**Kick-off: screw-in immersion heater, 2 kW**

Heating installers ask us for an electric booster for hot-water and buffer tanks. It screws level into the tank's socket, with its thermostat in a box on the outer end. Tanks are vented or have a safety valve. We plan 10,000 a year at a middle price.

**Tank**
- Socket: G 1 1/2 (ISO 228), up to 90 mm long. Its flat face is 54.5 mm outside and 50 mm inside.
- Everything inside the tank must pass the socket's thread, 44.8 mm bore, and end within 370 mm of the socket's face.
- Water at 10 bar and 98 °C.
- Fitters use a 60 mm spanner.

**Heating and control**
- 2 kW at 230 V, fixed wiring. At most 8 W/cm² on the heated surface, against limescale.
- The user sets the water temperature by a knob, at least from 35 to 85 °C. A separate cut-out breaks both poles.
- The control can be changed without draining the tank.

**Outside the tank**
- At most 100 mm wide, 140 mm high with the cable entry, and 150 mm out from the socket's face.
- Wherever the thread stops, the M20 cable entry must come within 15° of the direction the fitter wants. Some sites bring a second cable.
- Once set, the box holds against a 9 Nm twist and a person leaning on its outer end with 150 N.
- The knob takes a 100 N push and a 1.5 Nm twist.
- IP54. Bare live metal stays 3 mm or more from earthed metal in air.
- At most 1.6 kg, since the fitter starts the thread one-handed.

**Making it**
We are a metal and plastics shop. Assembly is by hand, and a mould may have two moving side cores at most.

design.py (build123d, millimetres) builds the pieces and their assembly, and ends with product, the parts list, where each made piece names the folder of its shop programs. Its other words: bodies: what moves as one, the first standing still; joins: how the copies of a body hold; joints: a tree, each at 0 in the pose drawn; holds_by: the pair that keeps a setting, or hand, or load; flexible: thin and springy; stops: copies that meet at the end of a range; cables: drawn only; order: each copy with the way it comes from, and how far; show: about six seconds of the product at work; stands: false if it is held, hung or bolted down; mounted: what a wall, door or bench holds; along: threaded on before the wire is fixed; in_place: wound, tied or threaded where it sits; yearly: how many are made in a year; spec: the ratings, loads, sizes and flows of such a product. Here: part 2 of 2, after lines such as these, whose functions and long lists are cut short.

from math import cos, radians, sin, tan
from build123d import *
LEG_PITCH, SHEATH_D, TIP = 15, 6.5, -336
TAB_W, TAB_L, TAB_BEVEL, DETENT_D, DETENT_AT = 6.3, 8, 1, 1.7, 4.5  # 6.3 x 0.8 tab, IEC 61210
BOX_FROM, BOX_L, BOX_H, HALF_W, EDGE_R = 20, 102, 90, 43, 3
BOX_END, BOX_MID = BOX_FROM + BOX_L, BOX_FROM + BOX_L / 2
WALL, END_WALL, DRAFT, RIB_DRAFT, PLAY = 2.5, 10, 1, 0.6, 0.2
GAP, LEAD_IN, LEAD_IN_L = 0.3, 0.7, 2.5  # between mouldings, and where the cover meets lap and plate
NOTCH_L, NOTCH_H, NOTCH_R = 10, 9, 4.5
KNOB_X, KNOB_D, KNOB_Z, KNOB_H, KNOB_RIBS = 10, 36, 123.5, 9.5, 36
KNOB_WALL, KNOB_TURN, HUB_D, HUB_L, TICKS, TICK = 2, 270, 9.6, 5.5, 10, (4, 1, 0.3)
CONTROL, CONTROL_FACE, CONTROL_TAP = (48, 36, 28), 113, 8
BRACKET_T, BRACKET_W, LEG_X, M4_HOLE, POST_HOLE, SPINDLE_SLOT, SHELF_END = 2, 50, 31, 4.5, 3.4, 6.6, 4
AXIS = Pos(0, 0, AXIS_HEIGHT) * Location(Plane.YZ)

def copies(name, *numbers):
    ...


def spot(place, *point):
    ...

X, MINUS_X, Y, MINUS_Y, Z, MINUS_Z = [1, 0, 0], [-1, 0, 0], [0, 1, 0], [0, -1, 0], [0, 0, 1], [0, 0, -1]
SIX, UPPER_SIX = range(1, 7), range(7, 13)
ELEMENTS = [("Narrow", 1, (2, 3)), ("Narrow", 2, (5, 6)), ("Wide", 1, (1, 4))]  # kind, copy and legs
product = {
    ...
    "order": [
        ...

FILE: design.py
        {"group": "brazed", "steps": [
            {"put": ["Screw plug-1"]},
            {"put": ["Pocket-1"], "from": MINUS_X, "travel": 35},
            {"put": ["Pocket tip-1"], "from": MINUS_X, "travel": 10},
            *[{"put": [f"@{kind} {n}"], "from": MINUS_X, "travel": 330} for kind, n, _ in ELEMENTS]]},
        {"put": ["@brazed"]},
        {"put": copies("Bead", *SIX), "from": X, "travel": 35},
        {"put": copies("End seal", *SIX), "in_place": "poured"},  # dosed into the dried ends as the beads go in

        *[{"put": names, "from": X, "travel": 35} for names in (
            ["Bent lug-1"], ["Earth washer-2"], ["Earth screw-2"], copies("Terminal washer", *SIX), copies("Terminal nut", *SIX),
            copies("Link", 1, 2), copies("Conical washer", *SIX), copies("Terminal nut", *UPPER_SIX), copies("Flat connector", 5, 6))],
        {"put": ["Neck ring-1"], "in_place": "opened"},  # a closed ring, stretched over the neck
        {"group": "sensors", "steps": [
            {"put": ["Thermostat-1", "Spindle-1", *copies("Sensor bulb", 1, 2)]},
            {"put": ["Capillary sleeve-1"], "along": "Sensor bulb-1"},  # the bulbs pass through it one after the other
            {"put": copies("Flat connector", 1, 2), "from": MINUS_X, "travel": 2 * TAB_L}]},
        {"group": "control", "steps": [
            {"put": ["Bracket-1"]},
            *[{"put": names, "from": MINUS_Y, "travel": 20} for names in (["Terminal block-1"], copies("Block screw", 1, 2))],
            {"put": ["@sensors"], "path": [[0, SHELF_END - CONTROL[0] / 2 - GAP, 0], [380, 0, 0]]},
            {"put": copies("Thermostat screw", 1, 2), "from": X, "travel": 25}]},
        {"put": ["@control"], "from": X, "travel": 310},  # the plug's three leads pass through the bracket's ring, and are joined once it is home
        *[{"put": [name], "from": MINUS_Y, "travel": 20} for name in ("Earth washer-1", *copies("Earth lug", 1, 2), "Earth screw-1")],
        {"put": ["Earth nut-1"], "from": Y, "travel": 10},
        {"put": copies("Flat connector", 3, 4), "from": MINUS_X, "travel": 2 * TAB_L},
        {"group": "front", "steps": [
            {"put": ["Front plate-1"]},
            {"put": ["Plate ring-1"], "in_place": "opened"},  # a round ring, stretched over the lip into its groove
            {"put": ["Spindle ring-1"], "from": MINUS_X, "travel": 10}]},
        {"put": ["@front"], "from": X, "travel": 20},
        {"group": "gland half", "steps": [
            {"put": ["Gland half-1"]},
            {"put": copies("Seam gasket", 1, 2), "from": MINUS_Y, "travel": 10},
            *[{"put": names, "from": spot(Rot(-DRAFT, 0, 0), 0, 0, 1), "travel": 15} for names in (["Gland washer-1"], ["Cable gland-1", "Gland seal-1"])],
            {"put": ["Gland locknut-1"], "path": [spot(Rot(-DRAFT, 0, 0), 0, 0, -10), [0, -50, 0]]}]},
        {"put": ["@gland half"], "from": Y, "travel": 50},
        {"put": copies("Post screw", 1, 2), "from": MINUS_Y, "travel": 80},
        {"put": ["Cover half-1"], "from": MINUS_Y, "travel": 50},
        {"put": [*copies("Short box screw", 1, 2), *copies("Long box screw", 1, 2)], "from": MINUS_Y, "travel": 60},
        {"group": "knob", "steps": [{"put": ["Knob-1"]}, {"put": ["Knob clip-1"], "from": MINUS_X, "travel": 10}]},
        {"put": ["@knob"], "from": X, "travel": 15},
        {"put": ["Plug gasket-1"], "from": MINUS_X, "travel": 345},
    ],
    "show": [{"move": {"aim": 90}, "seconds": 1}, {"move": {"aim": 0}, "seconds": 1},
             {"move": {"setting": -KNOB_TURN / 2}, "seconds": 1}, {"move": {"setting": KNOB_TURN / 2}, "seconds": 2}, {"move": {"setting": 0}, "seconds": 1}],
    "stands": False,
    "mounted": ["Screw plug-1"],
    "spec": {"volts": 230, "watts": 2000, "ip": 54, "grams": 1360, "size": [KNOB_Z + KNOB_H - TIP, 2 * HALF_W, 125],
             # Only the length beyond the cold pins gets so hot; in the plug the sheaths stay at the water's temperature
             "hot": {f"{kind} {piece}-{n}": celsius for kind, n, _ in ELEMENTS for piece, celsius in (("sheath", 130), ("heating coil", 250))},
             "loads": [{"in": "Screw plug-1", "bar": 10}, {"in": "Pocket-1", "bar": 10},  # the water presses on both from outside
                       {"on": "Cover half-1", "newtons": 150, "way": MINUS_Z, "at": spot(AXIS, -HALF_W / 2, BOX_H / 2, BOX_END - 2 * NOTCH_L)},
                       {"on": "Knob-1", "newtons": 100, "way": MINUS_X}, {"joint": "setting", "newton_metres": 1.5}, {"joint": "aim", "newton_metres": 9}],
             "mates": [["Screw plug-1", "G1 1/2"]]},
}
